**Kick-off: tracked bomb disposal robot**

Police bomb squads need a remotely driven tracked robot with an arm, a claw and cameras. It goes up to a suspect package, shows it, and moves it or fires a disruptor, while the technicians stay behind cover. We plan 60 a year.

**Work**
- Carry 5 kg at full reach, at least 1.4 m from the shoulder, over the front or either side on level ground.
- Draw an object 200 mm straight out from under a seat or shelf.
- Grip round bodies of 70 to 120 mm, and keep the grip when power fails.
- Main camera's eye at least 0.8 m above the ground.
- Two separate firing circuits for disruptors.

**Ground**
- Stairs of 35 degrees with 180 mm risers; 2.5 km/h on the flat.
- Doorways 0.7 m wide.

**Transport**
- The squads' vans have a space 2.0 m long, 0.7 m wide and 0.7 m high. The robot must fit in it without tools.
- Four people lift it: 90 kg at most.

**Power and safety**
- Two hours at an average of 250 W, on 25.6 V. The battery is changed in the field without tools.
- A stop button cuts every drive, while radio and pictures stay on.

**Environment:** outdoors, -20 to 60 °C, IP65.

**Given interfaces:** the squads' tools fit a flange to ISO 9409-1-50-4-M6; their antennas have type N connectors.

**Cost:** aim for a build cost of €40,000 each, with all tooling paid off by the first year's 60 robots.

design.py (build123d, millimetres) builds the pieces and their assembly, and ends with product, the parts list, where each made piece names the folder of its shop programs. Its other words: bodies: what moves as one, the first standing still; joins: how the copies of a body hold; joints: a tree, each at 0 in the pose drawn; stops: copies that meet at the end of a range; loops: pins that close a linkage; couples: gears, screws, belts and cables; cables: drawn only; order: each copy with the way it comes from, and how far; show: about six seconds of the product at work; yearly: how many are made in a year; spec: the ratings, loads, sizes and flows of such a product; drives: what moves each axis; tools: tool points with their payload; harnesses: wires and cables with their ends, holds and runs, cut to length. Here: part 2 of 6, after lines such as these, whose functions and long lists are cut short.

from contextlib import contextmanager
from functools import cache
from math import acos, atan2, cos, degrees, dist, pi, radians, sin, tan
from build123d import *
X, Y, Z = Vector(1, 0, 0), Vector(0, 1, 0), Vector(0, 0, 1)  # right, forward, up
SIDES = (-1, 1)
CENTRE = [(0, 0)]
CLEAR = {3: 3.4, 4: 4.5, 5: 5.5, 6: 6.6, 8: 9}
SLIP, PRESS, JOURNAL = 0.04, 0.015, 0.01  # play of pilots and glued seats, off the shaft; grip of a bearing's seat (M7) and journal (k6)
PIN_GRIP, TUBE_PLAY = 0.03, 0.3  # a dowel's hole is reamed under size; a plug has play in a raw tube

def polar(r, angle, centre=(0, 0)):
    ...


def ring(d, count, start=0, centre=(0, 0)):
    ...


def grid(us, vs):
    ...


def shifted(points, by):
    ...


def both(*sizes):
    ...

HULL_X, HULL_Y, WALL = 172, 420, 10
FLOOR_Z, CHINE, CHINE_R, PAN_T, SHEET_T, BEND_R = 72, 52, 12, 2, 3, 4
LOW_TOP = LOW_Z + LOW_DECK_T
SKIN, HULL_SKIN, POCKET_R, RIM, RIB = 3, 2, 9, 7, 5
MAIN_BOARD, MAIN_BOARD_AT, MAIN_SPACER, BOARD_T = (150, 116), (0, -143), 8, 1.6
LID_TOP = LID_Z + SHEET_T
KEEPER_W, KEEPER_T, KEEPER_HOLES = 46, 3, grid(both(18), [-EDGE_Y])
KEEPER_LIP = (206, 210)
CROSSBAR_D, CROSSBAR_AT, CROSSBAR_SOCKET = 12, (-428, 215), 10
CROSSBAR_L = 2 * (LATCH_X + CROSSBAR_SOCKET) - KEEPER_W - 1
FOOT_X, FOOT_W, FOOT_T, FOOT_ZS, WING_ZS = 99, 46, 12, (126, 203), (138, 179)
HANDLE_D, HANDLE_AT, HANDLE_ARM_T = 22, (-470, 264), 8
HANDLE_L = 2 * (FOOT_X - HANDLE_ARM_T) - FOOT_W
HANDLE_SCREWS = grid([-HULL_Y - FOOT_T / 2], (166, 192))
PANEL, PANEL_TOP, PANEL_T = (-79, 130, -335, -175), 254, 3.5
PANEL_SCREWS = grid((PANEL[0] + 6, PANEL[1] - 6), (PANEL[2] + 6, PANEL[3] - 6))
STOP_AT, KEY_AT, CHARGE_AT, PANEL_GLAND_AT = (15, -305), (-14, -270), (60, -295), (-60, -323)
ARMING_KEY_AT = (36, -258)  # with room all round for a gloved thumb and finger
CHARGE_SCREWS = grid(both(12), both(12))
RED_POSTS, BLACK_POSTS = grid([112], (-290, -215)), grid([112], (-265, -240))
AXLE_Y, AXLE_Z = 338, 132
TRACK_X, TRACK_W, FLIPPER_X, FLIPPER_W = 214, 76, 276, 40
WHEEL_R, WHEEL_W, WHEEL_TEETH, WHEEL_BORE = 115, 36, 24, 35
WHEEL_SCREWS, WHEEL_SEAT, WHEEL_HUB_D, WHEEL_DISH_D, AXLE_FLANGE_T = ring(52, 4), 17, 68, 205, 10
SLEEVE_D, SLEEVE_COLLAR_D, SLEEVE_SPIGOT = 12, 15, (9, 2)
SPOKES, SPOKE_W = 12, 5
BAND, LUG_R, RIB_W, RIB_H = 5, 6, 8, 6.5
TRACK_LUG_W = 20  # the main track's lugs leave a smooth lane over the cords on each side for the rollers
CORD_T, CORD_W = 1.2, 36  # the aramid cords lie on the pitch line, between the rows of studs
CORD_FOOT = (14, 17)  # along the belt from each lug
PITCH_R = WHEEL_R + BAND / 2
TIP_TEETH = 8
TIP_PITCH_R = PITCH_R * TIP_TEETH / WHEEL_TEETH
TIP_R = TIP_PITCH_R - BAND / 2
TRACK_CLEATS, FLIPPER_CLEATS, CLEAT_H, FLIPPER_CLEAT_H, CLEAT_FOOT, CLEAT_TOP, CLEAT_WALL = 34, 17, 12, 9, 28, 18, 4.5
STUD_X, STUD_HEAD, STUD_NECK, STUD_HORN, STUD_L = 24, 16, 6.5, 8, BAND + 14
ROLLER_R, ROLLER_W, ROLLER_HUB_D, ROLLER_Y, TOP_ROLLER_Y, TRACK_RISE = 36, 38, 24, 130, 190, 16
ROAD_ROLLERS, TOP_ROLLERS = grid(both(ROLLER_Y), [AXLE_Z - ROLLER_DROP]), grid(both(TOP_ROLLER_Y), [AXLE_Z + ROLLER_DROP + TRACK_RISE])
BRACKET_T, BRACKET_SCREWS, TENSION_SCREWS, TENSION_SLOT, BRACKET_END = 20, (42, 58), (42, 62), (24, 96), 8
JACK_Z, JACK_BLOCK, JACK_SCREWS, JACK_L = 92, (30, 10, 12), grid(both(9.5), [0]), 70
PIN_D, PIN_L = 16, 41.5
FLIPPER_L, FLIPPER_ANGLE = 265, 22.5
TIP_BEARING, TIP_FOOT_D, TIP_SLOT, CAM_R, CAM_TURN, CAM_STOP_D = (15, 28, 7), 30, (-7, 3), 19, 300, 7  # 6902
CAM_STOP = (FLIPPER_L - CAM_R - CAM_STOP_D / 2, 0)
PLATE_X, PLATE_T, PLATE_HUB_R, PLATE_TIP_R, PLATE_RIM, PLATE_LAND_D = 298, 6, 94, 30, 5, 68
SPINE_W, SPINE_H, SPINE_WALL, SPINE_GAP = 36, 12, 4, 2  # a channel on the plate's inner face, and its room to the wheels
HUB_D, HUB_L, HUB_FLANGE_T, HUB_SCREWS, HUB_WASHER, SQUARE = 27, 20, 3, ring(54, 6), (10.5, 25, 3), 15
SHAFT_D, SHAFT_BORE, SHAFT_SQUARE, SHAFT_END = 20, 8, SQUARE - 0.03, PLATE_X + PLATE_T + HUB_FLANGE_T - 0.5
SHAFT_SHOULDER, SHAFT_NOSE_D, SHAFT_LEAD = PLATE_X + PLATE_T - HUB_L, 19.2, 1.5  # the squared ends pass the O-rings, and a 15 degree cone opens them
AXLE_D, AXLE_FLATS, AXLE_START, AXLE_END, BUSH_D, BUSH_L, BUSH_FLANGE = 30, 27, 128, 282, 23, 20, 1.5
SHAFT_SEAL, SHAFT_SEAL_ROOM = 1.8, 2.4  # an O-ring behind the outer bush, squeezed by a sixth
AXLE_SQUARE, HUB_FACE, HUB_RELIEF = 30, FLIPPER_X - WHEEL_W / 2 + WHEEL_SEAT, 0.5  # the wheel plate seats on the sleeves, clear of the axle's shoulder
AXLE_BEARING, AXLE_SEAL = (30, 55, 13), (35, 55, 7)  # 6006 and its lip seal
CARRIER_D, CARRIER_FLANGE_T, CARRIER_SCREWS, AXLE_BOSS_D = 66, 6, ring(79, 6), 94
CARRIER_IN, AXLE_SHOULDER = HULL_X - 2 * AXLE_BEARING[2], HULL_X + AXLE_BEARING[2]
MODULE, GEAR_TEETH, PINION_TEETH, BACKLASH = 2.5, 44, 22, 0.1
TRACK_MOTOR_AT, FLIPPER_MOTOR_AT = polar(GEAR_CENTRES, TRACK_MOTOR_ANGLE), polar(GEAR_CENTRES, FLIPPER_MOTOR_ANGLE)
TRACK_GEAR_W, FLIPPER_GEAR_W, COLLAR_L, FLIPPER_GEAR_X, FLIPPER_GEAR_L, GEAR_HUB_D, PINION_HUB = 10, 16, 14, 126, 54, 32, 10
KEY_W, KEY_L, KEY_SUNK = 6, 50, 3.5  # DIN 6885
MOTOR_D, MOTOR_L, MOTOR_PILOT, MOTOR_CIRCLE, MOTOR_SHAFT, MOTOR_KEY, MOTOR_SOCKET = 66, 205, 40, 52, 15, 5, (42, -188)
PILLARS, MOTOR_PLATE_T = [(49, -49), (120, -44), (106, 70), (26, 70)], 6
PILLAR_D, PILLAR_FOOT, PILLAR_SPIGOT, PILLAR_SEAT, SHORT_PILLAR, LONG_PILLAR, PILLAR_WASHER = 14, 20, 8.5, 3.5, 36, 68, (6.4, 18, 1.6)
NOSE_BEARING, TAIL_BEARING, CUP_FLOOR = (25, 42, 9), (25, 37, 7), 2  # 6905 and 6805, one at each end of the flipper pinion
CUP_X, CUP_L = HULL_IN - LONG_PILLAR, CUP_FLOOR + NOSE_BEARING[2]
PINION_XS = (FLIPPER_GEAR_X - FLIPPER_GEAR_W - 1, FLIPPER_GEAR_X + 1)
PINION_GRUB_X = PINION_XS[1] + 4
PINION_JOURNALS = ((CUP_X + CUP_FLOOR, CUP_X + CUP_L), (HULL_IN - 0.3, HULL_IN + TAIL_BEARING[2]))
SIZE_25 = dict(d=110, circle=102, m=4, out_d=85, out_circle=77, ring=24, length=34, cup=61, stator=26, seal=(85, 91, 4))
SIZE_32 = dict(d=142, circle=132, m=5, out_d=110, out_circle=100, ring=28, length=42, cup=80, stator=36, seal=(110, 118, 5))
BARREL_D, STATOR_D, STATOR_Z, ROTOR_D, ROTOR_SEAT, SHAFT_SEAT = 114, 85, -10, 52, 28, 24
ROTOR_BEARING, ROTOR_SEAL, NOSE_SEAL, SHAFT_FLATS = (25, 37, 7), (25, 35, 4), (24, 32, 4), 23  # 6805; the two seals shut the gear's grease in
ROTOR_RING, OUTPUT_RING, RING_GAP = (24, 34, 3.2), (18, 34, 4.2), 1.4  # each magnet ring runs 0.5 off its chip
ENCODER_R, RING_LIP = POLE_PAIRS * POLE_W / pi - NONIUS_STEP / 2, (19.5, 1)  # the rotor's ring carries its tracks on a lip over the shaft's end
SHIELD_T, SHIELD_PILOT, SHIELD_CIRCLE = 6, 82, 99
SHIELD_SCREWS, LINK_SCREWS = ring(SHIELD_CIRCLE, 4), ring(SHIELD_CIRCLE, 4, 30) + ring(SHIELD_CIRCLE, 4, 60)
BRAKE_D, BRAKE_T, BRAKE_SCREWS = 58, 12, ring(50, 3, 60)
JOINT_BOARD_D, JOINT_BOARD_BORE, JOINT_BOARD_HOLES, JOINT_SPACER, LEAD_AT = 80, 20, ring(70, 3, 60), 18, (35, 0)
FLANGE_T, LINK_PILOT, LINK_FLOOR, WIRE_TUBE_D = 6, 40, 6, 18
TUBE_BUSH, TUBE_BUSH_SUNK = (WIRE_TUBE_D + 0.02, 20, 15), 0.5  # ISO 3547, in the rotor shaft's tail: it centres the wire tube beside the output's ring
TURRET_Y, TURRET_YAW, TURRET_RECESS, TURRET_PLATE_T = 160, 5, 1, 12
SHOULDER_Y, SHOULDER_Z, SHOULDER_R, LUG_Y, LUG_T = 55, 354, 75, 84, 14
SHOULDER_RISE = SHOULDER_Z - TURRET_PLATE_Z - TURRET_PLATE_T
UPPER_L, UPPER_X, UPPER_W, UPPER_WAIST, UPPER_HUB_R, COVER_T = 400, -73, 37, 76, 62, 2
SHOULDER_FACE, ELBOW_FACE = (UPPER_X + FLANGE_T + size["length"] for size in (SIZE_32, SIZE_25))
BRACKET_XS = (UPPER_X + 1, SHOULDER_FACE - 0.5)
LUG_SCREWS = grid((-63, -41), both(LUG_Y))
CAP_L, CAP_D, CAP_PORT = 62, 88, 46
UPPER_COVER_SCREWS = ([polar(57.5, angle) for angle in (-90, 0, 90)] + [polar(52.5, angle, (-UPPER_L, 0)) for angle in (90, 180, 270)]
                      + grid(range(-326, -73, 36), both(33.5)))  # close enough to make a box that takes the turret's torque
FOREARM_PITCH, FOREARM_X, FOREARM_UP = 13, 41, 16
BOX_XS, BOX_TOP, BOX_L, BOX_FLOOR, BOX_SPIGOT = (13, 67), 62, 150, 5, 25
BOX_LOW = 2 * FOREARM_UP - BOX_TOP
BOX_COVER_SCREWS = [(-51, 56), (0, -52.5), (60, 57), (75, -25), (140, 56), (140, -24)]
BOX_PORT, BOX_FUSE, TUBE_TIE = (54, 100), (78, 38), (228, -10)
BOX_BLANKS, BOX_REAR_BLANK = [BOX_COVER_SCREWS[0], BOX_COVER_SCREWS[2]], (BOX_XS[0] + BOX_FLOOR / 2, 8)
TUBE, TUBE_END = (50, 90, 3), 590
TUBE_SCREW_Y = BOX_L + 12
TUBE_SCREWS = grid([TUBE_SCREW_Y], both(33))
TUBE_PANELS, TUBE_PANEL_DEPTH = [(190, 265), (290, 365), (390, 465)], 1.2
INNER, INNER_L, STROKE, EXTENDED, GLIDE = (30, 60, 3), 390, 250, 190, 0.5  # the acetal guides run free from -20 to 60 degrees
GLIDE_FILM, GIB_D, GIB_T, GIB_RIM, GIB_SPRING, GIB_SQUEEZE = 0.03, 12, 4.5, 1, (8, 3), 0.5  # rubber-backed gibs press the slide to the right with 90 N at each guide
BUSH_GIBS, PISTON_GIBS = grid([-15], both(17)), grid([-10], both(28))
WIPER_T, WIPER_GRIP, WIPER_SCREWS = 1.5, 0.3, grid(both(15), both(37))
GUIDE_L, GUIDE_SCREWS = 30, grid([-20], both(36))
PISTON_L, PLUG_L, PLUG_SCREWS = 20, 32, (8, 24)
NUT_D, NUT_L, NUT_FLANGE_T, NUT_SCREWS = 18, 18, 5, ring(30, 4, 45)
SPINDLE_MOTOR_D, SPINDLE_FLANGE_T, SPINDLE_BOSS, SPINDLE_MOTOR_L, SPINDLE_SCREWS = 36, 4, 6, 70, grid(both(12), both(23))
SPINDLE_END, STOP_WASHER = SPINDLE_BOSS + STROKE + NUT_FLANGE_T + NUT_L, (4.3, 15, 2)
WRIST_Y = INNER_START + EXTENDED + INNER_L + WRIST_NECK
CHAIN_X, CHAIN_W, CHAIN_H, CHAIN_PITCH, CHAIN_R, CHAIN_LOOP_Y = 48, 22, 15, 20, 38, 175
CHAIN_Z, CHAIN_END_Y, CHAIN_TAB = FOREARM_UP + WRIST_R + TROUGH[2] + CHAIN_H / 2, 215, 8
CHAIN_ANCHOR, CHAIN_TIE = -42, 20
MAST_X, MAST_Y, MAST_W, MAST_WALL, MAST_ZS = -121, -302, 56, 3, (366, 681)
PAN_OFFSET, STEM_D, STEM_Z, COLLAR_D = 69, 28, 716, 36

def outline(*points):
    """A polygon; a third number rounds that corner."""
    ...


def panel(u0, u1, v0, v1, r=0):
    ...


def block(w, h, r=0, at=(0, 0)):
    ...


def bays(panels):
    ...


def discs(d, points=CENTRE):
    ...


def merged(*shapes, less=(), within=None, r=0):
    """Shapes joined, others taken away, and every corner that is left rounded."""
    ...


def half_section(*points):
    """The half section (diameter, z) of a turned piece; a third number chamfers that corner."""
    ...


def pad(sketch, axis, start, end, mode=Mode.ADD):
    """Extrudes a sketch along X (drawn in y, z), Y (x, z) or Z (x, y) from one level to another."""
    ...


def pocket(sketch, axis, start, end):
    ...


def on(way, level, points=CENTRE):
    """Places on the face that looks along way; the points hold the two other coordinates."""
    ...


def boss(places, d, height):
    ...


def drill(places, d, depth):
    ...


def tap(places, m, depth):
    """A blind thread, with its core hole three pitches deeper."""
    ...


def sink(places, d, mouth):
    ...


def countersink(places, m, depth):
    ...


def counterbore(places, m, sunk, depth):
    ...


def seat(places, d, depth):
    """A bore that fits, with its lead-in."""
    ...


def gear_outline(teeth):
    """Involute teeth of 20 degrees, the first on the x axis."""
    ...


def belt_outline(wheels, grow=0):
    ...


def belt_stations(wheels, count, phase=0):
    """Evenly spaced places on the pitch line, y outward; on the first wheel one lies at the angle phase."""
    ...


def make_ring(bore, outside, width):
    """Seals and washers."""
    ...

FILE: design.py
@cache
def make_switch_box():
    height, (x0, x1, y0, y1) = PANEL_TOP - LOW_TOP, PANEL
    with BuildPart() as p:
        pad(panel(*PANEL, 6), Z, 0, height)
        pocket(merged(panel(x0 + SKIN, x1 - SKIN, y0 + SKIN, y1 - SKIN), less=[discs(11, PANEL_SCREWS)], r=6.5), Z, 0, height - PANEL_T)
        drill(on(Z, height, PANEL_SCREWS), CLEAR[4], height)
        drill(on(Z, height, [STOP_AT, KEY_AT, ARMING_KEY_AT, CHARGE_AT, (MAST_X + PAN_OFFSET, MAST_Y)]), 16, PANEL_T)
        drill(on(Z, height, [PANEL_GLAND_AT]), 12, PANEL_T)
        drill(on(Z, height, RED_POSTS + BLACK_POSTS), 8, PANEL_T)
        drill(on(Z, height, shifted(CHARGE_SCREWS, CHARGE_AT)), 3, PANEL_T)
    return p.part


@cache
def make_latch_keeper():
    """Screwed to the lid. It holds the end of the crossbar that the lid is lifted by; the draw latch pulls on its lip."""
    y, top = -HULL_Y - 0.5, LID_TOP + KEEPER_T
    with BuildPart() as p:
        pad(outline((-408, LID_TOP), (-408, top, 1), (-437, top, 6), (-437, KEEPER_LIP[0]), (y, KEEPER_LIP[0]), (y, LID_TOP)), X, -KEEPER_W / 2, KEEPER_W / 2)
        pad(panel(-442, -437, *KEEPER_LIP), X, -KEEPER_W / 2, KEEPER_W / 2)
        drill(on(Z, top, KEEPER_HOLES), CLEAR[4], KEEPER_T)
        for side in SIDES:
            drill(on(X * side, side * KEEPER_W / 2, [CROSSBAR_AT]), CROSSBAR_D + 0.2, CROSSBAR_SOCKET)
    return p.part


@cache
def make_crossbar():
    with BuildPart() as p:
        pad(merged(discs(CROSSBAR_D), less=[discs(CROSSBAR_D - 4)]), X, -CROSSBAR_L / 2, CROSSBAR_L / 2)
    return p.part


@cache
def make_handle_foot():
    with BuildPart() as p:
        pad(outline((-FOOT_W / 2, FOOT_ZS[0], 14), (FOOT_W / 2, FOOT_ZS[0], 14), (FOOT_W / 2, FOOT_ZS[1], 4), (-FOOT_W / 2, FOOT_ZS[1], 4)),
            Y, -FOOT_T / 2, FOOT_T / 2)
        drill(on(Y, FOOT_T / 2, grid([0], WING_ZS)), CLEAR[6], FOOT_T)
        tap(on(-X, -FOOT_W / 2, [(0, z) for _, z in HANDLE_SCREWS]), 5, 10)
    return p.part


@cache
def make_handle_arm():
    (y, z), root = HANDLE_AT, -HULL_Y - 0.5
    with BuildPart() as p:
        pad(outline((root, 156, 3), (root, 204, 2), (-440, 204, 5), (-440, 230, 20), (y + 7, z + 17, 12), (y - 18, z + 4, 12), (-442, 156, 10)),
            X, -HANDLE_ARM_T / 2, HANDLE_ARM_T / 2)
        drill(on(X, HANDLE_ARM_T / 2, HANDLE_SCREWS), CLEAR[5], HANDLE_ARM_T)
        drill(on(X, HANDLE_ARM_T / 2, [HANDLE_AT]), CLEAR[8], HANDLE_ARM_T)
    return p.part


@cache
def make_handle_bar():
    with BuildPart() as p:
        pad(discs(HANDLE_D), Z, 0, HANDLE_L)
        tap(on(-Z, 0) + on(Z, HANDLE_L), 8, 14)
    return p.part


# ---- Running gear

TRACK_WHEELS = [(-AXLE_Y, 0, PITCH_R), (AXLE_Y, 0, PITCH_R), *((y, z - AXLE_Z, ROLLER_R + BAND / 2) for y, z in TOP_ROLLERS[::-1])]
FLIPPER_WHEELS = [(0, 0, PITCH_R), (FLIPPER_L, 0, TIP_PITCH_R)]
TRACK_STATIONS = belt_stations(TRACK_WHEELS, 2 * TRACK_CLEATS)
FLIPPER_STATIONS = belt_stations(FLIPPER_WHEELS, 2 * FLIPPER_CLEATS, -FLIPPER_ANGLE)
STUDS = [station * at for station in TRACK_STATIONS[1::2] for at in on(Y, BAND / 2, grid([0], both(STUD_X)))]


def carcass(wheels, stations, mode=Mode.ADD):
    """The cords, and the feet of the band's own rubber on which they stand in the mould. These cure into the band flush with its inner face,
    so that 1.9 mm of rubber covers the cords everywhere"""
    band = merged(belt_outline(wheels), less=[belt_outline(wheels, -BAND / 2)])
    feet = merged(*(station * panel(*CORD_FOOT, -2 * BAND, BAND) for station in stations), within=band)
    pad(merged(belt_outline(wheels, CORD_T / 2), less=[belt_outline(wheels, -CORD_T / 2)]), Z, -CORD_W / 2, CORD_W / 2, mode)
    for side in SIDES:
        pad(feet, Z, side * RIB_W, side * CORD_W / 2, mode)


def track(wheels, stations, width, cleat_h, lug_w):
    """A band moulded round its cords, with hollow cleats outside that cushion the wheels, and drive lugs and a guide rib inside."""
    top = BAND / 2 + cleat_h
    cleat = outline((-CLEAT_FOOT / 2, 0), (CLEAT_FOOT / 2, 0), (CLEAT_TOP / 2, top, 2), (-CLEAT_TOP / 2, top, 2))
    core = outline((-8.5, BAND / 2, 1.5), (8.5, BAND / 2, 1.5), (6, top - CLEAT_WALL, 1.5), (-6, top - CLEAT_WALL, 1.5))
    lugs = [tuple((station * Pos(0, -BAND / 2)).position)[:2] for station in stations]
    pad(merged(belt_outline(wheels, BAND / 2), *(station * cleat for station in stations[::2]), less=[belt_outline(wheels, -BAND / 2)]),
        Z, -width / 2, width / 2)
    pad(discs(2 * LUG_R, lugs) & belt_outline(wheels), Z, -lug_w / 2, lug_w / 2)
    pad(merged(belt_outline(wheels), less=[belt_outline(wheels, -BAND / 2 - RIB_H)]), Z, -RIB_W / 2, RIB_W / 2)
    for side in SIDES:
        pocket(merged(*(station * core for station in stations[::2])), Z, side * CLEAT_WALL / 2, side * width / 2)
    carcass(wheels, stations, Mode.SUBTRACT)


def make_cords(wheels, stations):
    with BuildPart() as p:
        carcass(wheels, stations)
    return p.part


@cache
def make_main_track(punched=True):
    with BuildPart() as p:
        track(TRACK_WHEELS, TRACK_STATIONS, TRACK_W, CLEAT_H, TRACK_LUG_W)
        if punched:
            drill([at * Pos(0, 0, 0.2) for at in STUDS], STUD_NECK, BAND + 1)
    return p.part


@cache
def make_flipper_track():
    with BuildPart() as p:
        track(FLIPPER_WHEELS, FLIPPER_STATIONS, FLIPPER_W, FLIPPER_CLEAT_H, WHEEL_W)
    return p.part


@cache
def make_track_stud():
    """Pushed through the band; its horn runs beside the sprockets and rollers and keeps the track on."""
    with BuildPart() as p:
        revolve(half_section((0, -STUD_L), (STUD_HORN, -STUD_L, 1.5), (STUD_HORN, -BAND), (STUD_NECK, -BAND), (STUD_NECK, 0),
                             (STUD_HEAD, 0), (STUD_HEAD, 2, 0.8), (5, 2), (4, 0.8), (0, 0.8)), Axis.Z)
    return p.part


def wheel_rim(r):
    """The rim's half section, with the groove for the guide rib."""
    w, groove, root = WHEEL_W / 2, RIB_W / 2 + 0.5, 2 * (r - LUG_R - 1)
    return [(2 * r, -w, 1), (2 * r, -groove), (root, -groove), (root, groove), (2 * r, groove), (2 * r, w, 1)]


@cache
def make_sprocket():
    w, floor = WHEEL_W / 2, WHEEL_SEAT - WHEEL_W / 2
    spokes = [Rot(0, 0, 180 / WHEEL_TEETH + 360 * k / SPOKES) * block(2 * WHEEL_R, SPOKE_W) for k in range(SPOKES // 2)]
    with BuildPart() as p:
        revolve(half_section((WHEEL_BORE, -w, 1), *wheel_rim(WHEEL_R), (WHEEL_DISH_D, w, 1), (WHEEL_DISH_D, floor),
                             (WHEEL_BORE, floor, 1)), Axis.Z)
        pocket(discs(2 * LUG_R + 1, ring(2 * WHEEL_R, WHEEL_TEETH)), Z, -w, w)
        pocket(merged(discs(WHEEL_DISH_D - 2), less=[discs(WHEEL_HUB_D), *spokes], r=6.5), Z, -w, floor)
        drill(on(Z, floor, WHEEL_SCREWS), SLEEVE_D, WHEEL_SEAT)
        drill(on(Z, w, ring(2 * (WHEEL_R - LUG_R), WHEEL_TEETH, 180 / WHEEL_TEETH)), 7, WHEEL_W)
    return p.part


@cache
def make_drive_sleeve():
    """Spigoted into the axle's flange and screwed down metal to metal. It drives both sprockets by reamed holes, and its collar spaces them"""
    d, spigot, far = SLEEVE_D - SLIP, SLEEVE_SPIGOT[0] - SLIP, FLIPPER_X - TRACK_X - WHEEL_W + WHEEL_SEAT
    start, end = 0.2 - SLEEVE_SPIGOT[1], far + WHEEL_SEAT
    with BuildPart() as p:
        revolve(half_section((0, start), (spigot, start, 0.3), (spigot, 0), (d, 0, 0.3), (d, WHEEL_SEAT), (SLEEVE_COLLAR_D, WHEEL_SEAT), (SLEEVE_COLLAR_D, far),
                             (d, far), (d, end, 0.3), (0, end)), Axis.Z)
        drill(on(Z, end), CLEAR[6], end - start)
    return p.part


@cache
def make_wheel_plate():
    """Sits on the axle's square, and ties the outer ends of the drive sleeves together"""
    with BuildPart() as p:
        pad(discs(WHEEL_HUB_D), Z, 0, SHEET_T)
        pocket(merged(discs(WHEEL_BORE + 0.5), within=block(AXLE_SQUARE + 0.3, AXLE_SQUARE + 0.3)), Z, 0, SHEET_T)
        drill(on(Z, SHEET_T, WHEEL_SCREWS), CLEAR[6], SHEET_T)
    return p.part


@cache
def make_tip_wheel():
    (_, outside, width), w = TIP_BEARING, WHEEL_W / 2
    bore = outside - 0.08
    with BuildPart() as p:
        revolve(half_section(*wheel_rim(TIP_R), (bore, w, 0.5), (bore, w - width), (outside - 4, w - width), (outside - 4, width - w),
                             (bore, width - w), (bore, -w, 0.5)), Axis.Z)
        pocket(discs(2 * LUG_R + 1, ring(2 * TIP_R, TIP_TEETH, 180 / TIP_TEETH)), Z, -w, w)
        drill(on(Z, w, ring(45, TIP_TEETH)), 9, WHEEL_W)
    return p.part


@cache
def make_tip_pin():
    """Its wide foot bridges the slot in the flipper plate"""
    d, w, foot = TIP_BEARING[0] + JOURNAL, WHEEL_W / 2, PLATE_X - FLIPPER_X
    with BuildPart() as p:
        revolve(half_section((0, foot), (TIP_FOOT_D, foot, 0.3), (TIP_FOOT_D, w + 1, 0.3), (18, w + 1), (18, w), (d, w),
                             (d, -w), (14.3, -w), (14.3, -w - 1.1), (14.9, -w - 1.1), (14.9, -w - 3, 0.5), (0, -w - 3)), Axis.Z)  # DIN 471
        tap(on(Z, foot), 8, 18)
    return p.part


@cache
def make_tension_cam():
    """A snail under the tip pin's screw."""
    rise = (TIP_SLOT[1] - TIP_SLOT[0]) / CAM_TURN
    spiral = [polar(CAM_R + TIP_SLOT[0] + rise * angle, 180 + TIP_SLOT[0] / rise + angle) for angle in range(0, CAM_TURN + 1, 15)]
    with BuildPart() as p:
        with BuildSketch():
            with BuildLine():
                for k in range(0, len(spiral) - 1, 2):
                    ThreePointArc(*spiral[k : k + 3])
                Line(spiral[-1], spiral[0])
            make_face()
        extrude(amount=SHEET_T)
        drill(on(Z, SHEET_T), 8.2, SHEET_T)
    return p.part


@cache
def make_road_roller():
    """Its two treads run on the band; guide rib and lugs pass between them"""
    bore, d, hub, w, gap = PIN_D + 0.2, 2 * ROLLER_R, ROLLER_HUB_D, ROLLER_W / 2, TRACK_LUG_W / 2 + 0.5
    nose = TRACK_X - HULL_X - BRACKET_T - 0.3
    with BuildPart() as p:
        revolve(half_section((d, -w, 0.5), (d, -gap, 1), (hub, -gap), (hub, gap), (d, gap, 1), (d, w, 0.5), (hub, w), (hub, nose),
                             (bore, nose, 0.5), (bore, -w, 0.5)), Axis.Z)
        drill(on(Z, w, ring(47, 7)), 16, ROLLER_W)
    return p.part


@cache
def make_wheel_pin():
    with BuildPart() as p:
        revolve(half_section((0, 0), (PIN_D, 0, 0.5), (PIN_D, -PIN_L), (22, -PIN_L), (22, -PIN_L - 2.5, 0.5), (0, -PIN_L - 2.5)), Axis.Z)
        tap(on(Z, 0), 8, 16)
    return p.part


def roller_bracket(length):
    pad(panel(-12, 12, -12, length, 8), Z, 0, BRACKET_T)
    pocket(panel(-12, 12, 14, length), Z, BRACKET_T / 2, BRACKET_T)
    counterbore(on(-Z, 0), 8, 12, BRACKET_T)


@cache
def make_roller_bracket():
    with BuildPart() as p:
        roller_bracket(BRACKET_SCREWS[1] + BRACKET_END)
        drill(on(-Z, 0, grid([0], BRACKET_SCREWS)), CLEAR[6], BRACKET_T)
    return p.part


@cache
def make_tension_bracket():
    """A jack bolt pushes it up along its slot. The two of a side take up 16 mm of the track's length"""
    near, far = TENSION_SLOT
    with BuildPart() as p:
        roller_bracket(far + BRACKET_END)
        with BuildSketch():
            with Locations((0, (near + far) / 2)):
                SlotCenterToCenter(far - near, CLEAR[6], rotation=90)
        extrude(amount=BRACKET_T, mode=Mode.SUBTRACT)
    return p.part


@cache
def make_jack_block():
    w, h, t = JACK_BLOCK
    with BuildPart() as p:
        pad(block(w, h), Z, 0, t)
        drill(on(Z, t, JACK_SCREWS), CLEAR[5], t)
        drill(on(Y, h / 2, [(0, t / 2)]), 6, h)
    return p.part


@cache
def make_axle_carrier():
    (_, outside, w), spigot = AXLE_BEARING, CARRIER_D - SLIP
    d, nose = outside - PRESS, w + AXLE_SEAL[2]
    with BuildPart() as p:
        revolve(half_section((d, -2 * w, 0.5), (spigot, -2 * w, 1), (spigot, 0), (90, 0, 0.5), (90, CARRIER_FLANGE_T, 0.5), (64, CARRIER_FLANGE_T),
                             (64, nose, 1), (d, nose, 0.5), (d, 0), (d - 6, 0), (d - 6, -w), (d, -w)), Axis.Z)
        drill(on(Z, CARRIER_FLANGE_T, CARRIER_SCREWS), CLEAR[5], CARRIER_FLANGE_T)
    return p.part


@cache
def make_axle():
    start, end, flats = (x - AXLE_SHOULDER for x in (AXLE_START, AXLE_END, CARRIER_IN))
    outer = TRACK_X + WHEEL_W / 2 - WHEEL_SEAT - AXLE_SHOULDER
    inner, gland = outer - AXLE_FLANGE_T, end - BUSH_L - SHAFT_SEAL_ROOM
    clip, journal, pilot, bore = flats - COLLAR_L - 0.1, AXLE_D + JOURNAL, WHEEL_BORE - SLIP, SHAFT_D + 1
    with BuildPart() as p:
        revolve(half_section((BUSH_D, start, 0.5), (AXLE_D, start, 0.5), (AXLE_D, clip - 1.6), (28.6, clip - 1.6), (28.6, clip), (journal, clip),  # DIN 471
                             (journal, 0), (pilot, 0, 0.5), (pilot, inner), (WHEEL_HUB_D, inner, 0.5), (WHEEL_HUB_D, outer, 0.5), (pilot, outer), (pilot, end, 1),
                             (BUSH_D, end, 0.5), (BUSH_D, gland), (bore, gland), (bore, start + BUSH_L + 1),
                             (BUSH_D, start + BUSH_L + 1)), Axis.Z)
        pocket(merged(block(40, 40), less=[block(AXLE_FLATS, 40)]), Z, start, flats)
        pocket(merged(block(40, 40), less=[block(AXLE_SQUARE, AXLE_SQUARE)]), Z, HUB_FACE - HUB_RELIEF - AXLE_SHOULDER, end)
        drill(on(Z, outer, WHEEL_SCREWS), 6, outer - inner)
        drill(on(Z, outer, WHEEL_SCREWS), *SLEEVE_SPIGOT)
        drill(on(Z, outer, ring(53, 4, 30) + ring(53, 4, 60)), 10, outer - inner)
    return p.part


@cache
def make_axle_collar():
    """Stands in for the gear on the two idle axles"""
    with BuildPart() as p:
        revolve(half_section((AXLE_D + 0.2, 0, 0.3), (37, 0, 0.3), (37, COLLAR_L, 0.3), (AXLE_D + 0.2, COLLAR_L, 0.3)), Axis.Z)
    return p.part


@cache
def make_shaft_seal():
    with BuildPart() as p:
        Torus((SHAFT_D + SHAFT_SEAL) / 2, SHAFT_SEAL / 2)
    return p.part


@cache
def make_shaft_bush():
    with BuildPart() as p:
        revolve(half_section((SHAFT_D + 0.06, -BUSH_L), (BUSH_D, -BUSH_L, 0.5), (BUSH_D, 0), (30, 0), (30, BUSH_FLANGE), (SHAFT_D + 0.06, BUSH_FLANGE, 0.5)), Axis.Z)
    return p.part


def gear_web(floor, back):
    pocket(merged(discs(94), less=[discs(38)]), Z, 0, floor)
    pocket(discs(24, ring(67, 6, 30)), Z, floor, back)


@cache
def make_track_gear():
    with BuildPart() as p:
        pad(gear_outline(GEAR_TEETH), Z, 0, TRACK_GEAR_W)
        boss(on(Z, TRACK_GEAR_W), 37, COLLAR_L - TRACK_GEAR_W)
        pocket(merged(discs(AXLE_D + 0.1), within=block(AXLE_FLATS + 0.1, 40)), Z, 0, COLLAR_L)
        gear_web(TRACK_GEAR_W - 4, TRACK_GEAR_W)
    return p.part

@cache
def make_flipper_gear():
    with BuildPart() as p:
        pad(gear_outline(GEAR_TEETH), Z, -FLIPPER_GEAR_W, 0)
        boss(on(-Z, -FLIPPER_GEAR_W), GEAR_HUB_D, FLIPPER_GEAR_L - FLIPPER_GEAR_W)
        seat(on(Z, 0), SHAFT_D, FLIPPER_GEAR_L)
        sink(on(-Z, -FLIPPER_GEAR_L), SHAFT_D, SHAFT_D + 1)
        pocket(panel(0, SHAFT_D / 2 + 2.8, -KEY_W / 2, KEY_W / 2), Z, -FLIPPER_GEAR_L, 0)
        gear_web(6 - FLIPPER_GEAR_W, -FLIPPER_GEAR_W)
        drill(on(Y, GEAR_HUB_D / 2, [(0, 8 - FLIPPER_GEAR_L)]), 5, 10)
    return p.part


def pinion_holes(start, end):
    pocket(panel(0, MOTOR_SHAFT / 2 + 2.3, -MOTOR_KEY / 2, MOTOR_KEY / 2), Z, start, end)  # DIN 6885
    drill(on(-Z, start, ring(37.5, 8)), 6.5, end - start)


@cache
def make_track_pinion():
    width = TRACK_GEAR_W + 2
    with BuildPart() as p:
        pad(gear_outline(PINION_TEETH), Z, 0, width)
        boss(on(Z, width), 28, PINION_HUB)
        seat(on(-Z, 0), MOTOR_SHAFT, width + PINION_HUB)
        pinion_holes(0, width + PINION_HUB)
        drill(on(Y, 14, [(0, width + PINION_HUB / 2)]), 5, 10)
    return p.part


@cache
def make_flipper_pinion(stock=0):
    """Runs in bearings of its own, so the gearhead's shaft gives it torque alone"""
    (low, high), ((start, nose), (tail, end)), journal = PINION_XS, PINION_JOURNALS, NOSE_BEARING[0] + JOURNAL + 2 * stock
    with BuildPart() as p:
        revolve(half_section((MOTOR_SHAFT, start, 0.5), (journal, start, 0.5 + stock), (journal, nose), (28, nose), (28, tail),
                             (journal, tail), (journal, end, 0.5 + stock), (21, end, 0.3), (21, high + 9), (MOTOR_SHAFT, high + 9)), Axis.Z)
        pad(merged(gear_outline(PINION_TEETH), less=[discs(24)]), Z, low, high)
        pinion_holes(start, end)
        drill(on(Y, 14, [(0, PINION_GRUB_X)]), 5, 10)
    return p.part


@cache
def make_bearing_cup():
    """Centred in the motor's own seat, and held by the motor's screws. The bearing slides in on its pinion"""
    bore, pilot = NOSE_BEARING[1] + SLIP, MOTOR_PILOT - SLIP
    with BuildPart() as p:
        revolve(half_section((36, -2.5), (pilot, -2.5, 0.5), (pilot, 0), (62, 0, 0.3), (62, CUP_L, 0.5), (bore, CUP_L, 0.5), (bore, CUP_FLOOR), (36, CUP_FLOOR)), Axis.Z)
        drill(on(Z, CUP_L, ring(MOTOR_CIRCLE, 4, 45)), CLEAR[5], CUP_L)
    return p.part


@cache
def make_motor_plate():
    """Takes a track motor in its lower seat or a flipper motor in its upper one"""
    t = MOTOR_PLATE_T
    with BuildPart() as p:
        pad(outline((36, -58, 9), (129, -58, 9), (129, -30, 20), (115, 79, 9), (17, 79, 9), (17, 60, 10), (36, 30, 20)), Z, -t / 2, t / 2)
        drill(on(Z, t / 2, [TRACK_MOTOR_AT, FLIPPER_MOTOR_AT]), MOTOR_PILOT, t)
        drill(on(Z, t / 2, ring(MOTOR_CIRCLE, 4, 0, TRACK_MOTOR_AT) + ring(MOTOR_CIRCLE, 4, 45, FLIPPER_MOTOR_AT)), CLEAR[5], t)
        drill(on(Z, t / 2, PILLARS), PILLAR_SPIGOT, t)
        drill(on(Z, t / 2, [(105, 16), (52, 8)]), 20, t)
    return p.part


def pillar(length, foot):
    waist = [(foot, 5), (PILLAR_D, 5), (PILLAR_D, length - 5), (foot, length - 5)] * (foot > PILLAR_D)
    spigot = PILLAR_SPIGOT - 0.1
    with BuildPart() as p:
        revolve(half_section((0, -3), (spigot, -3, 0.3), (spigot, 0), (foot, 0, 0.3), *waist, (foot, length, 0.3), (spigot, length),
                             (spigot, length + 3, 0.3), (0, length + 3)), Axis.Z)
        tap(on(-Z, -3) + on(Z, length + 3), 6, 14.5)
    return p.part


@cache
def make_short_pillar():
    return pillar(SHORT_PILLAR, PILLAR_D)


@cache
def make_long_pillar():
    return pillar(LONG_PILLAR, PILLAR_FOOT)


@cache
def make_gearmotor():
    """Planetary head, brushless motor, brake and driver in one barrel, with the cable outlet at its tail."""
    reach, z = MOTOR_SOCKET
    with BuildPart() as p:
        revolve(half_section((0, -MOTOR_L), (MOTOR_D, -MOTOR_L, 2), (MOTOR_D, -70), (63, -70), (63, 0, 1), (MOTOR_PILOT - SLIP, 0),
                             (MOTOR_PILOT - SLIP, 3, 0.5), (MOTOR_SHAFT + 0.06, 3), (MOTOR_SHAFT + 0.06, -25), (0, -25)), Axis.Z)
        pad(block(16, 16, 2, (0, z)), X, 30, reach)
        drill(on(Z, 0, ring(MOTOR_CIRCLE, 4, 45)), 5, 12)
    return p.part


@cache
def make_gearmotor_shaft(length):
    with BuildPart() as p:
        revolve(half_section((0, -24.9), (MOTOR_SHAFT - 0.02, -24.9), (MOTOR_SHAFT - 0.02, length, 0.5), (0, length)), Axis.Z)
        pad(panel(0, MOTOR_SHAFT / 2 + 2, -MOTOR_KEY / 2, MOTOR_KEY / 2), Z, 12, length - 2)
    return p.part


def flipper_shaft_section():
    """(diameter, z) along the outside, from one end to the other."""
    half = [(SHAFT_D - 0.05, SHAFT_SHOULDER - 0.3 - SHAFT_LEAD), (SHAFT_NOSE_D, SHAFT_SHOULDER - 0.3), (SHAFT_NOSE_D, SHAFT_END)]
    return [*((d, -z) for d, z in half[::-1]), *half]


@cache
def make_flipper_shaft():
    with BuildPart() as p:
        revolve(half_section(*flipper_shaft_section(), (SHAFT_BORE, SHAFT_END), (SHAFT_BORE, -SHAFT_END)), Axis.Z)
        for side in SIDES:
            pocket(merged(block(30, 30), less=[block(SHAFT_SQUARE, SHAFT_SQUARE)]), Z, side * SHAFT_SHOULDER, side * SHAFT_END)
            tap(on(Z * side, side * SHAFT_END), 10, 15)
        with BuildSketch(Plane.YZ.offset(SHAFT_D / 2 - KEY_SUNK)):
            with Locations((0, FLIPPER_GEAR_X - FLIPPER_GEAR_L / 2)):
                SlotOverall(KEY_L, KEY_W, rotation=90)
        extrude(amount=KEY_W, mode=Mode.SUBTRACT)
    return p.part


@cache
def make_flipper_hub():
    with BuildPart() as p:
        revolve(half_section((0, -HUB_L), (HUB_D - SLIP, -HUB_L, 0.5), (HUB_D - SLIP, 0), (68, 0), (68, HUB_FLANGE_T, 1), (0, HUB_FLANGE_T)), Axis.Z)
        pocket(block(SQUARE, SQUARE), Z, -HUB_L, HUB_FLANGE_T)
        drill(on(Z, HUB_FLANGE_T, HUB_SCREWS), CLEAR[5], HUB_FLANGE_T)
        drill(on(Z, HUB_FLANGE_T, ring(50, 6, 30)), 12, HUB_FLANGE_T)
    return p.part


@cache
def make_flipper_plate():
    """The belt runs beside the plate, so a channel from hub to tip takes the bending; it reaches into the sprocket's dish and between the belt's runs."""
    ends, rim = [(0, 0, PLATE_HUB_R), (FLIPPER_L, 0, PLATE_TIP_R)], (WHEEL_DISH_D / 2 - SPINE_GAP, WHEEL_R + SPINE_GAP)
    shallow, spine_end = FLIPPER_X + WHEEL_W / 2 + SPINE_GAP - PLATE_X, FLIPPER_L + TIP_SLOT[0] - round(TIP_R) - SPINE_GAP
    spine = merged(discs(SPINE_W), panel(0, spine_end, *both(SPINE_W / 2)))
    hollow = lambda start, end: panel(start, end, *both(SPINE_W / 2 - SPINE_WALL), 7)
    recess = merged(discs(2 * (PLATE_HUB_R - PLATE_RIM)), less=[discs(PLATE_LAND_D), spine], r=7)
    windows = merged(belt_outline(ends, -PLATE_RIM), less=[discs(2 * PLATE_HUB_R), spine, block(PLATE_RIM, 200, 0, (150, 0)), panel(spine_end - 1, 300, -60, 60)], r=6.5)
    with BuildPart() as p:
        pad(belt_outline(ends), Z, 0, PLATE_T)
        pad(spine, Z, -SPINE_H, 0)
        pad(panel(spine_end, CAM_STOP[0] - 4, *both(SPINE_W / 2)), Z, shallow, 0)
        pocket(merged(discs(2 * rim[1]), less=[discs(2 * rim[0])]), Z, -SPINE_H, shallow)
        pocket(hollow(SPINE_W / 2, rim[0] - SPINE_WALL), Z, -SPINE_H, 0)
        pocket(merged(hollow(PLATE_LAND_D / 2, rim[0] - SPINE_WALL), hollow(rim[1] + SPINE_WALL, spine_end - SPINE_WALL)), Z, -SPINE_H, PLATE_T - HULL_SKIN)
        pocket(windows, Z, 0, PLATE_T)
        pocket(recess, Z, HULL_SKIN, PLATE_T)
        seat(on(Z, PLATE_T), HUB_D, PLATE_T + SPINE_H)
        drill(on(Z, PLATE_T, HUB_SCREWS), 5, PLATE_T)
        drill(on(Z, PLATE_T, [CAM_STOP]), 4, PLATE_T)
        with BuildSketch():  # the tip wheel's pin slides out to tension the belt
            with Locations((FLIPPER_L + sum(TIP_SLOT) / 2, 0)):
                SlotCenterToCenter(TIP_SLOT[1] - TIP_SLOT[0], 8.4)
        extrude(amount=PLATE_T, mode=Mode.SUBTRACT)
    return p.part


# ---- Arm joints. z is the axis; the gear stands on z = 0, the motor hangs below it.


def housing_l(size):
    return size["stator"] - STATOR_Z + 4


def gear_screws(size):
    return ring(size["circle"], 12, 15)


def output_screws(size):
    return ring(size["out_circle"], 16, 180 / 16)


def board_z(size):
    return -housing_l(size) - SHIELD_T - 2 - JOINT_SPACER


def shaft_foot(size):
    return board_z(size) + RING_GAP + RING_LIP[1]


def wire_tube_l(size):
    return size["length"] + FLANGE_T - board_z(size) + BOARD_T + RING_GAP + OUTPUT_RING[2]


def joint_housing(size):
    end, (_, bearing, w), pilot = -housing_l(size), ROTOR_BEARING, size["cup"] - SLIP
    flange = [(BARREL_D, -12), (size["d"], -12, 0.5), (size["d"], 0, 0.5)] if size["d"] > BARREL_D else [(BARREL_D, 0, 0.5)]
    with BuildPart() as p:
        revolve(half_section((STATOR_D, end, 0.5), (BARREL_D, end, 0.5), *flange, (pilot, 0), (pilot, 2, 0.5), (40, 2), (40, 2 + ROTOR_SEAL[2], 0.5),
                             (ROTOR_SEAL[1], 2 + ROTOR_SEAL[2], 0.5), (ROTOR_SEAL[1], 2), (bearing - 4, 2), (bearing - 4, -1),
                             (bearing - PRESS, -1), (bearing - PRESS, -1 - w, 0.5), (78, -1 - w), (78, STATOR_Z), (STATOR_D, STATOR_Z)), Axis.Z)
        if size["d"] > BARREL_D:
            drill(on(Z, 0, gear_screws(size)), size["m"], 12)
        else:
            tap(on(Z, 0, gear_screws(size)), size["m"], 8.5)
        tap(on(-Z, end, SHIELD_SCREWS + LINK_SCREWS), 4, 10.5)
        drill(on(-Z, end, ring(SHIELD_CIRCLE, 12, 15)), 10, -end - 13)
    return p.part


@cache
def make_joint_housing():
    return joint_housing(SIZE_25)


@cache
def make_shoulder_housing():
    return joint_housing(SIZE_32)


@cache
def make_end_shield(recessed=True):
    (_, bearing, w), back = ROTOR_BEARING, -SHIELD_T - 2
    with BuildPart() as p:
        revolve(half_section((bearing - 4, back), (SHIELD_PILOT - SLIP, back, 0.5), (SHIELD_PILOT - SLIP, -SHIELD_T), (BARREL_D, -SHIELD_T, 0.3),
                             (BARREL_D, 0, 0.3), (STATOR_D - SLIP, 0), (STATOR_D - SLIP, 3, 0.5), (bearing - PRESS, 3, 0.5), (bearing - PRESS, 3 - w),
                             (bearing - 4, 3 - w)), Axis.Z)
        if recessed:
            pocket(merged(discs(80), less=[discs(43)]), Z, 3, -2)
        countersink(on(-Z, -SHIELD_T, SHIELD_SCREWS), 4, SHIELD_T)
        drill(on(-Z, -SHIELD_T, LINK_SCREWS), CLEAR[4], SHIELD_T)
        drill(on(-Z, back, BRAKE_SCREWS + JOINT_BOARD_HOLES), 3, 3 - back)
        drill(on(-Z, back, [LEAD_AT]), 9, 3 - back)
    return p.part


def rotor_shaft(size):
    """Its nose runs in the output flange's seal; two flats on its tail drive the brake disc."""
    end, nose, w, foot = -housing_l(size), size["length"] - 5, ROTOR_BEARING[2], shaft_foot(size)
    tail, journal, press = SHAFT_SEAT - SLIP, ROTOR_BEARING[0] + JOURNAL, SHAFT_SEAT + 0.06
    with BuildPart() as p:
        revolve(half_section((TUBE_BUSH[1], foot, 0.3), (tail, foot, 0.3), (tail, end - 8), (journal, end - 8), (journal, end + 3.2),
                             (ROTOR_SEAT - SLIP, end + 3.2, 0.3), (ROTOR_SEAT - SLIP, -1 - w, 0.3), (journal, -1 - w), (journal, nose - 11.5), (press, nose - 10),
                             (press, nose), (tail, nose + 0.5), (tail, nose + 5.5, 0.5), (TUBE_BUSH[1], nose + 5.5, 0.3)), Axis.Z)
        pocket(merged(block(40, 40), less=[block(SHAFT_FLATS, 40)]), Z, foot, end - 8)
    return p.part


@cache
def make_rotor_shaft():
    return rotor_shaft(SIZE_25)


@cache
def make_shoulder_rotor_shaft():
    return rotor_shaft(SIZE_32)


def output_flange(size):
    """Closes the gear's grease room, centres the next link and carries the wire tube."""
    pilot, spigot, top, (_, seal, w) = size["cup"] + 2 - SLIP, LINK_PILOT - SLIP, FLANGE_T + 3, NOSE_SEAL
    with BuildPart() as p:
        revolve(half_section((WIRE_TUBE_D, 1, 0.3), (27, 1), (27, 0), (seal, 0), (seal, -w, 0.5), (seal + 5, -w, 0.5), (seal + 5, -2),
                             (pilot, -2, 0.5), (pilot, 0), (size["out_d"], 0, 0.3), (size["out_d"], FLANGE_T, 0.5),
                             (spigot, FLANGE_T), (spigot, top, 0.5), (WIRE_TUBE_D - 2, top, 1.5), (WIRE_TUBE_D - 2, FLANGE_T),
                             (WIRE_TUBE_D, FLANGE_T)), Axis.Z)
        drill(on(Z, FLANGE_T, output_screws(size)), CLEAR[size["m"]], FLANGE_T)
    return p.part


@cache
def make_output_flange():
    return output_flange(SIZE_25)


@cache
def make_shoulder_output_flange():
    return output_flange(SIZE_32)


def wire_tube(size):
    """Keeps the harness off the running rotor shaft, and brings the output's angle back to the board. Its tail runs in the shaft's bush."""
    d, bore, end = WIRE_TUBE_D - SLIP, WIRE_TUBE_D - 2, -wire_tube_l(size)
    with BuildPart() as p:
        revolve(half_section((bore, end), (d, end, 0.3), (d, 0, 0.3), (bore, 0)), Axis.Z)
    return p.part


@cache
def make_wire_tube():
    return wire_tube(SIZE_25)


@cache
def make_shoulder_wire_tube():
    return wire_tube(SIZE_32)


def make_flexspline(size):
    """The flexspline, with the outer ring of the crossed roller bearing on its brim."""
    cup, race, top = size["cup"], size["out_d"] + 0.1, size["length"] - 3
    with BuildPart() as p:
        revolve(half_section((cup, 0), (size["d"] - SLIP, 0), (size["d"] - SLIP, size["ring"], 0.3), (race, size["ring"]), (race, 3),
                             (cup + 1.8, 3), (cup + 1.8, top), (cup, top)), Axis.Z)
        drill(on(Z, size["ring"], gear_screws(size)), CLEAR[size["m"]], size["ring"])
    return p.part


def make_circular_spline(size):
    """The circular spline, with the inner ring of the crossed roller bearing."""
    with BuildPart() as p:
        revolve(half_section((size["cup"] + 2, 3.1), (size["out_d"], 3.1), (size["out_d"], size["length"], 0.3), (size["cup"] + 2, size["length"])), Axis.Z)
        drill(on(Z, size["length"], output_screws(size)), size["m"], 11)
    return p.part


def make_wave_generator(size):
    with BuildPart() as p:
        revolve(half_section((SHAFT_SEAT, 0), (size["cup"] - 0.2, 0, 0.5), (size["cup"] - 0.2, 10, 0.5), (size["cup"] - 16, 10),
                             (size["cup"] - 16, 6), (32, 6), (32, 10), (SHAFT_SEAT, 10)), Axis.Z)
    return p.part


def make_stator(size):
    with BuildPart() as p:
        pad(merged(discs(STATOR_D - SLIP), less=[discs(ROTOR_D + 1)]), Z, -size["stator"], 0)
        pocket(merged(*(Rot(0, 0, 10 + 20 * k) * panel(20, 39, -0.7, 0.7) for k in range(18))), Z, -size["stator"], 0)  # between the coils
    return p.part


def make_rotor(size):
    return make_ring(ROTOR_SEAT, ROTOR_D, size["stator"] - 8)


@cache
def make_joint_brake():
    with BuildPart() as p:
        revolve(half_section((31, 0), (BRAKE_D, 0), (BRAKE_D, BRAKE_T, 0.5), (31, BRAKE_T), (31, 4.2), (43, 4.2), (43, 1.8), (31, 1.8)), Axis.Z)
        drill(on(Z, BRAKE_T, BRAKE_SCREWS), CLEAR[3], BRAKE_T)
    return p.part


@cache
def make_brake_disc():
    hub = JOINT_SPACER - RING_GAP - RING_LIP[1] - ROTOR_RING[2]
    with BuildPart() as p:
        revolve(half_section((0, 0), (30, 0), (30, 2), (42, 2), (42, 4), (30, 4), (30, hub), (0, hub)), Axis.Z)
        pocket(merged(discs(SHAFT_SEAT), within=block(SHAFT_FLATS + SLIP, 40)), Z, 0, hub)
    return p.part


@cache
def make_encoder_ring(bore, outside, width, lip=None):
    """Two tracks of fine poles on its face, whose field has died away long before the other ring's chip."""
    with BuildPart() as p:
        add(make_ring(bore, outside, width))
        if lip:
            pad(merged(discs(outside), less=[discs(lip[0])]), Z, -lip[1], 0)
        drill(on(X, outside / 2, [(0, width / 2)]), 2, outside / 2)
    return p.part


@cache
def make_joint_board():
    with BuildPart() as p:
        pad(discs(JOINT_BOARD_D), Z, 0, BOARD_T)
        pocket(merged(discs(10, [LEAD_AT]), panel(LEAD_AT[0], 45, -5, 5)), Z, 0, BOARD_T)
        drill(on(Z, BOARD_T), JOINT_BOARD_BORE, BOARD_T)
        drill(on(Z, BOARD_T, JOINT_BOARD_HOLES), 3.2, BOARD_T)
    return p.part


# ---- Arm links. Each is drawn about its own joint's axis.


@cache
def make_turret_plate():
    t = TURRET_PLATE_T
    foot = panel(BRACKET_XS[0], BRACKET_XS[1], SHOULDER_Y - LUG_Y - 9, SHOULDER_Y + LUG_Y + 9)
    with BuildPart() as p:
        pad(merged(discs(124), foot, outline((-30, 0), (55, 25), (-30, 135)), r=8.5), Z, 0, t)
        seat(on(-Z, 0), LINK_PILOT, 3.5)
        drill(on(Z, t), 16, t)
        pocket(bays([(-66, -28, 52, 126)]), Z, 0, t - 4)
        counterbore(on(Z, t, output_screws(SIZE_25)), 4, t - LINK_FLOOR, t)
        drill(on(Z, t, [(x, SHOULDER_Y + y) for x, y in LUG_SCREWS]), 8, t)
    return p.part


def gear_seat(size, places, depth):
    """What holds a strain wave gear by its outer ring: the seal's seat and the screw holes, depth above the gear's foot."""
    _, seal_d, seal_w = size["seal"]
    drill(places(CENTRE), size["out_d"] + 2, depth)
    seat(places(CENTRE), seal_d, depth - size["length"] + 1 + seal_w)
    counterbore(places(gear_screws(size)), size["m"], depth - size["ring"] - size["m"], depth - size["ring"])


@cache
def make_shoulder_bracket():
    (x0, x1), foot, r = BRACKET_XS, -SHOULDER_RISE, SHOULDER_R
    with BuildPart() as p:
        pad(merged(discs(2 * r), panel(-r, r, foot, 0), panel(-LUG_Y - 9, LUG_Y + 9, foot, foot + LUG_T)), X, x0, x1)
        seat(on(X, x1), SIZE_32["d"], x1 - SHOULDER_FACE + SIZE_32["ring"])
        gear_seat(SIZE_32, lambda points: on(-X, x0, points), SHOULDER_FACE - x0)
        drill(on(Z, foot + LUG_T, LUG_SCREWS), CLEAR[8], LUG_T)
        drill(on(X, x1, grid(both(61), [-63])), 20, x1 - x0)
    return p.part


@cache
def make_shoulder_cap():
    with BuildPart() as p:
        revolve(half_section((SHIELD_PILOT, 0, 0.5), (BARREL_D, 0, 0.3), (BARREL_D, BOX_FLOOR, 0.5), (CAP_D, BOX_FLOOR), (CAP_D, CAP_L, 2),
                             (0, CAP_L), (0, CAP_L - SKIN), (SHIELD_PILOT, CAP_L - SKIN)), Axis.Z)
        drill(on(Z, BOX_FLOOR, LINK_SCREWS), CLEAR[4], BOX_FLOOR)
        drill(on(-X, -CAP_D / 2, [(0, CAP_PORT)]), 12, 8)
    return p.part


@cache
def make_elbow_shroud():
    top = SIZE_25["length"] + FLANGE_T - 1
    with BuildPart() as p:
        revolve(half_section((0, 0.5), (BARREL_D, 0.5, 0.3), (BARREL_D, top, 0.5), (0, top)), Axis.Z)
        seat(on(-Z, 0.5), SIZE_25["d"], SIZE_25["ring"] - 0.5)
        gear_seat(SIZE_25, lambda points: on(Z, top, points), top)
    return p.part


def upper_arm_outline(inset=0):
    hubs = [discs(2 * (UPPER_HUB_R - inset)), discs(BARREL_D - 2 * inset, [(-UPPER_L, 0)])]
    return merged(*hubs, panel(-UPPER_L, 0, inset - UPPER_WAIST / 2, UPPER_WAIST / 2 - inset), r=30 + inset)


@cache
def make_upper_arm():
    face = UPPER_X - UPPER_W
    with BuildPart() as p:
        pad(upper_arm_outline(), X, UPPER_X, face)
        pocket(merged(upper_arm_outline(SKIN + 0.5), less=[discs(8, UPPER_COVER_SCREWS)], r=6.5), X, UPPER_X - LINK_FLOOR, face)
        pocket(panel(70 - UPPER_L, -75, -26, 26, POCKET_R), X, UPPER_X - SKIN, face)
        for y, size in ((0, SIZE_32), (-UPPER_L, SIZE_25)):
            seat(on(X, UPPER_X, [(y, 0)]), LINK_PILOT, LINK_FLOOR)
            drill(on(X, UPPER_X, [(y + u, v) for u, v in output_screws(size)]), CLEAR[size["m"]], LINK_FLOOR)
        tap(on(-X, face, UPPER_COVER_SCREWS), 4, 11.5)
    return p.part


def cover(sketch, screws, m=3):
    with BuildPart() as p:
        pad(sketch, X, 0, COVER_T)
        drill(on(X, COVER_T, screws), CLEAR[m], COVER_T)
    return p.part


@cache
def make_upper_arm_cover():
    return cover(upper_arm_outline(), UPPER_COVER_SCREWS, 4)


def elbow_box_outline(inset=0, end=BOX_L):
    r, top, low = BARREL_D / 2 - inset, BOX_TOP - inset, BOX_LOW + inset
    rounded = merged(discs(2 * r), panel(-r, 200, 0, top), panel(0, 200, low, top), r=7)
    return merged(rounded, within=panel(-100, end, -100, 100))


@cache
def make_elbow_box():
    (x0, x1), axis, end = BOX_XS, (FOREARM_X, FOREARM_UP), BOX_L + BOX_SPIGOT
    w, h = (size - 2 * TUBE[2] - TUBE_PLAY for size in TUBE[:2])
    with BuildPart() as p:
        pad(elbow_box_outline(), X, x0, x1)
        pad(block(w, h, 3, axis), Y, BOX_L, end)
        pocket(merged(elbow_box_outline(SKIN, BOX_L - 7), less=[discs(11, BOX_COVER_SCREWS)], r=6.5), X, x0 + BOX_FLOOR, x1)
        seat(on(-X, x0), SHIELD_PILOT, BOX_FLOOR)
        drill(on(-X, x0, LINK_SCREWS), CLEAR[4], BOX_FLOOR)
        tap(on(X, x1, BOX_COVER_SCREWS) + on(-X, x0, BOX_BLANKS), 3, 7)
        tap(on(-Y, -BARREL_D / 2, [BOX_REAR_BLANK]), 3, 7)
        tap(on(-Z, FOREARM_UP - h / 2, [(FOREARM_X, TUBE_SCREW_Y)]), 12, 8)
        drill(on(Y, end, [(FOREARM_X, FOREARM_UP - 32.5)]), 5, end - TUBE_SCREW_Y)  # the telescope breathes through here
        drill(on(-Z, BOX_LOW, [BOX_PORT]), 12, SKIN)
        seat(on(Y, end, [axis]), SPINDLE_MOTOR_D, BOX_SPIGOT + 7)
        tap(on(Y, end, [(FOREARM_X + x, FOREARM_UP + z) for x, z in SPINDLE_SCREWS]), 4, 9.5)
        for side in SIDES:
            tap(on(X * side, FOREARM_X + side * w / 2, [(y, FOREARM_UP + z) for y, z in TUBE_SCREWS]), 5, 10.5)
    return p.part


@cache
def make_elbow_cover():
    return cover(elbow_box_outline(), BOX_COVER_SCREWS)


def box_section(w, h, wall):
    return merged(block(w, h, wall), less=[block(w - 2 * wall, h - 2 * wall)])


@cache
def make_forearm_tube():
    w, h, wall = TUBE
    with BuildPart() as p:
        pad(box_section(*TUBE), Y, BOX_L, TUBE_END)
        for side in SIDES:
            pocket(merged(*(panel(*ys, -30, 30, 7) for ys in TUBE_PANELS)), X, side * w / 2, side * (w / 2 - TUBE_PANEL_DEPTH))
            drill(on(X * side, side * w / 2, TUBE_SCREWS), CLEAR[5], wall)
            drill(on(X * side, side * w / 2, [(TUBE_END + y, z) for y, z in GUIDE_SCREWS]), CLEAR[4], wall)
        drill(on(-X, -w / 2, CHAIN_BRACKET_SCREWS), 3, wall)
        drill(on(-Z, -h / 2, [(0, TUBE_SCREW_Y)]), 12.5, wall)
    return p.part


@cache
def make_guide_bush():
    w, h = (size - 2 * TUBE[2] - TUBE_PLAY for size in TUBE[:2])
    with BuildPart() as p:
        pad(block(w, h, 2), Y, -GUIDE_L, 0)
        pocket(block(INNER[0] + GLIDE, INNER[1] + GLIDE, 3.2, (GLIDE_FILM - GLIDE / 2, 0)), Y, -GUIDE_L, 0)
        drill(on(-X, -w / 2, BUSH_GIBS), GIB_D + 0.2, w / 2)
        tap(on(Y, 0, WIPER_SCREWS), 3, 9.5)
        for side in SIDES:
            tap(on(X * side, side * w / 2, GUIDE_SCREWS), 4, 10.5)
    return p.part


@cache
def make_gib():
    with BuildPart() as p:
        revolve(half_section((0, 0), (GIB_D, 0, 0.5), (GIB_D, GIB_T + GIB_RIM), (0, GIB_T + GIB_RIM)), Axis.Z)
        drill(on(Z, GIB_T + GIB_RIM), GIB_SPRING[0], GIB_RIM)
    return p.part


@cache
def make_gib_spring():
    with BuildPart() as p:
        boss(on(Z, 0), *GIB_SPRING)
    return p.part


def wiper_frame(gap, t):
    with BuildPart() as p:
        pad(merged(block(*TUBE), less=[block(INNER[0] + 2 * gap, INNER[1] + 2 * gap, INNER[2] + gap)]), Y, 0, t)
        drill(on(Y, t, WIPER_SCREWS), CLEAR[3], t)
    return p.part


@cache
def make_wiper():
    """It lies on the tube's end as well, and so shuts both of the bush's gaps"""
    return wiper_frame(-WIPER_GRIP, WIPER_T)


@cache
def make_wiper_plate():
    return wiper_frame(2, COVER_T)


PLUG = [size - 2 * INNER[2] - TUBE_PLAY for size in INNER[:2]]
INNER_SCREW_YS = [*PLUG_SCREWS, *(INNER_L - y for y in PLUG_SCREWS)]


@cache
def make_inner_tube():
    with BuildPart() as p:
        pad(box_section(*INNER), Y, 0, INNER_L)
        for side in SIDES:
            countersink(on(Z * side, side * INNER[1] / 2, grid([0], INNER_SCREW_YS)), 5, INNER[2])
    return p.part


@cache
def make_guide_piston():
    with BuildPart() as p:
        pad(block(*(size - 2 * TUBE[2] - GLIDE for size in TUBE[:2]), 3, (GLIDE / 2 - GLIDE_FILM, 0)), Y, -PISTON_L, 0)
        pad(block(*PLUG, 3), Y, 0, PLUG_L)
        seat(on(-Y, -PISTON_L), NUT_D, PISTON_L + PLUG_L)
        tap(on(-Y, -PISTON_L, NUT_SCREWS), 4, 12.5)
        drill(on(-X, TUBE[2] - TUBE[0] / 2, PISTON_GIBS), GIB_D + 0.2, GIB_T + GIB_SPRING[1] - GIB_SQUEEZE)
        for side in SIDES:
            tap(on(Z * side, side * PLUG[1] / 2, grid([0], PLUG_SCREWS)), 5, 14.5)
    return p.part


@cache
def make_lead_nut():
    with BuildPart() as p:
        revolve(half_section((12, -NUT_L), (NUT_D - 0.1, -NUT_L, 0.5), (NUT_D - 0.1, 0), (42, 0), (42, NUT_FLANGE_T, 0.3), (12, NUT_FLANGE_T)), Axis.Z)
        countersink(on(Z, NUT_FLANGE_T, NUT_SCREWS), 4, NUT_FLANGE_T)
    return p.part


@cache
def make_telescope_motor():
    with BuildPart() as p:
        boss(on(-Z, 0), SPINDLE_MOTOR_D - SLIP, SPINDLE_MOTOR_L)
        pad(block(38, 58, 6), Z, 0, SPINDLE_FLANGE_T)
        boss(on(Z, 0), 22, SPINDLE_BOSS)
        drill(on(Z, SPINDLE_BOSS), 12.06, 26)
        countersink(on(Z, SPINDLE_FLANGE_T, SPINDLE_SCREWS), 4, SPINDLE_FLANGE_T)
    return p.part


@cache
def make_telescope_lead_screw():
    with BuildPart() as p:
        revolve(half_section((0, -19.9), (12, -19.9), (12, SPINDLE_END, 1), (0, SPINDLE_END)), Axis.Z)
        drill(on(Z, SPINDLE_END), 4, 10)
    return p.part


CHAIN_BRACKET_Y, CHAIN_BRACKET_ENDS = CHAIN_END_Y + CHAIN_TAB, (18, 28)
CHAIN_BRACKET_SCREWS = grid([CHAIN_BRACKET_Y + y for y in (-20, 1, 22)], [36.5])
CHAIN_BRACKET_TOP = CHAIN_Z + 2 * CHAIN_R - CHAIN_H / 2 - FOREARM_UP


@cache
def make_chain_bracket():
    """Bridges the chain's lower run and holds its fixed end."""
    x, top, t, (lip, foot) = -TUBE[0] / 2, CHAIN_BRACKET_TOP, SHEET_T, CHAIN_BRACKET_ENDS
    with BuildPart() as p:
        pad(outline((x - t, foot), (x, foot), (x, top - t, BEND_R), (lip, top - t), (lip, top), (x - t, top, BEND_R + t)), Y,
            CHAIN_BRACKET_Y - 28, CHAIN_BRACKET_Y + 30)
        drill(on(X, x, CHAIN_BRACKET_SCREWS), CLEAR[3], t)
        drill(on(Z, top, [(CHAIN_X - FOREARM_X, CHAIN_BRACKET_Y)]), 3, t)
    return p.part


def chain_path():
    """The chain's middle line in the forearm's y and z: back from the wrist, round the loop, and on to the bracket."""
    with BuildLine() as path:
        lower = Line((WRIST_Y + CHAIN_ANCHOR - CHAIN_TAB, CHAIN_Z), (CHAIN_LOOP_Y, CHAIN_Z))
        loop = JernArc(lower @ 1, lower % 1, CHAIN_R, -180)
        Line(loop @ 1, (CHAIN_END_Y, CHAIN_Z + 2 * CHAIN_R))
    return path.wire()
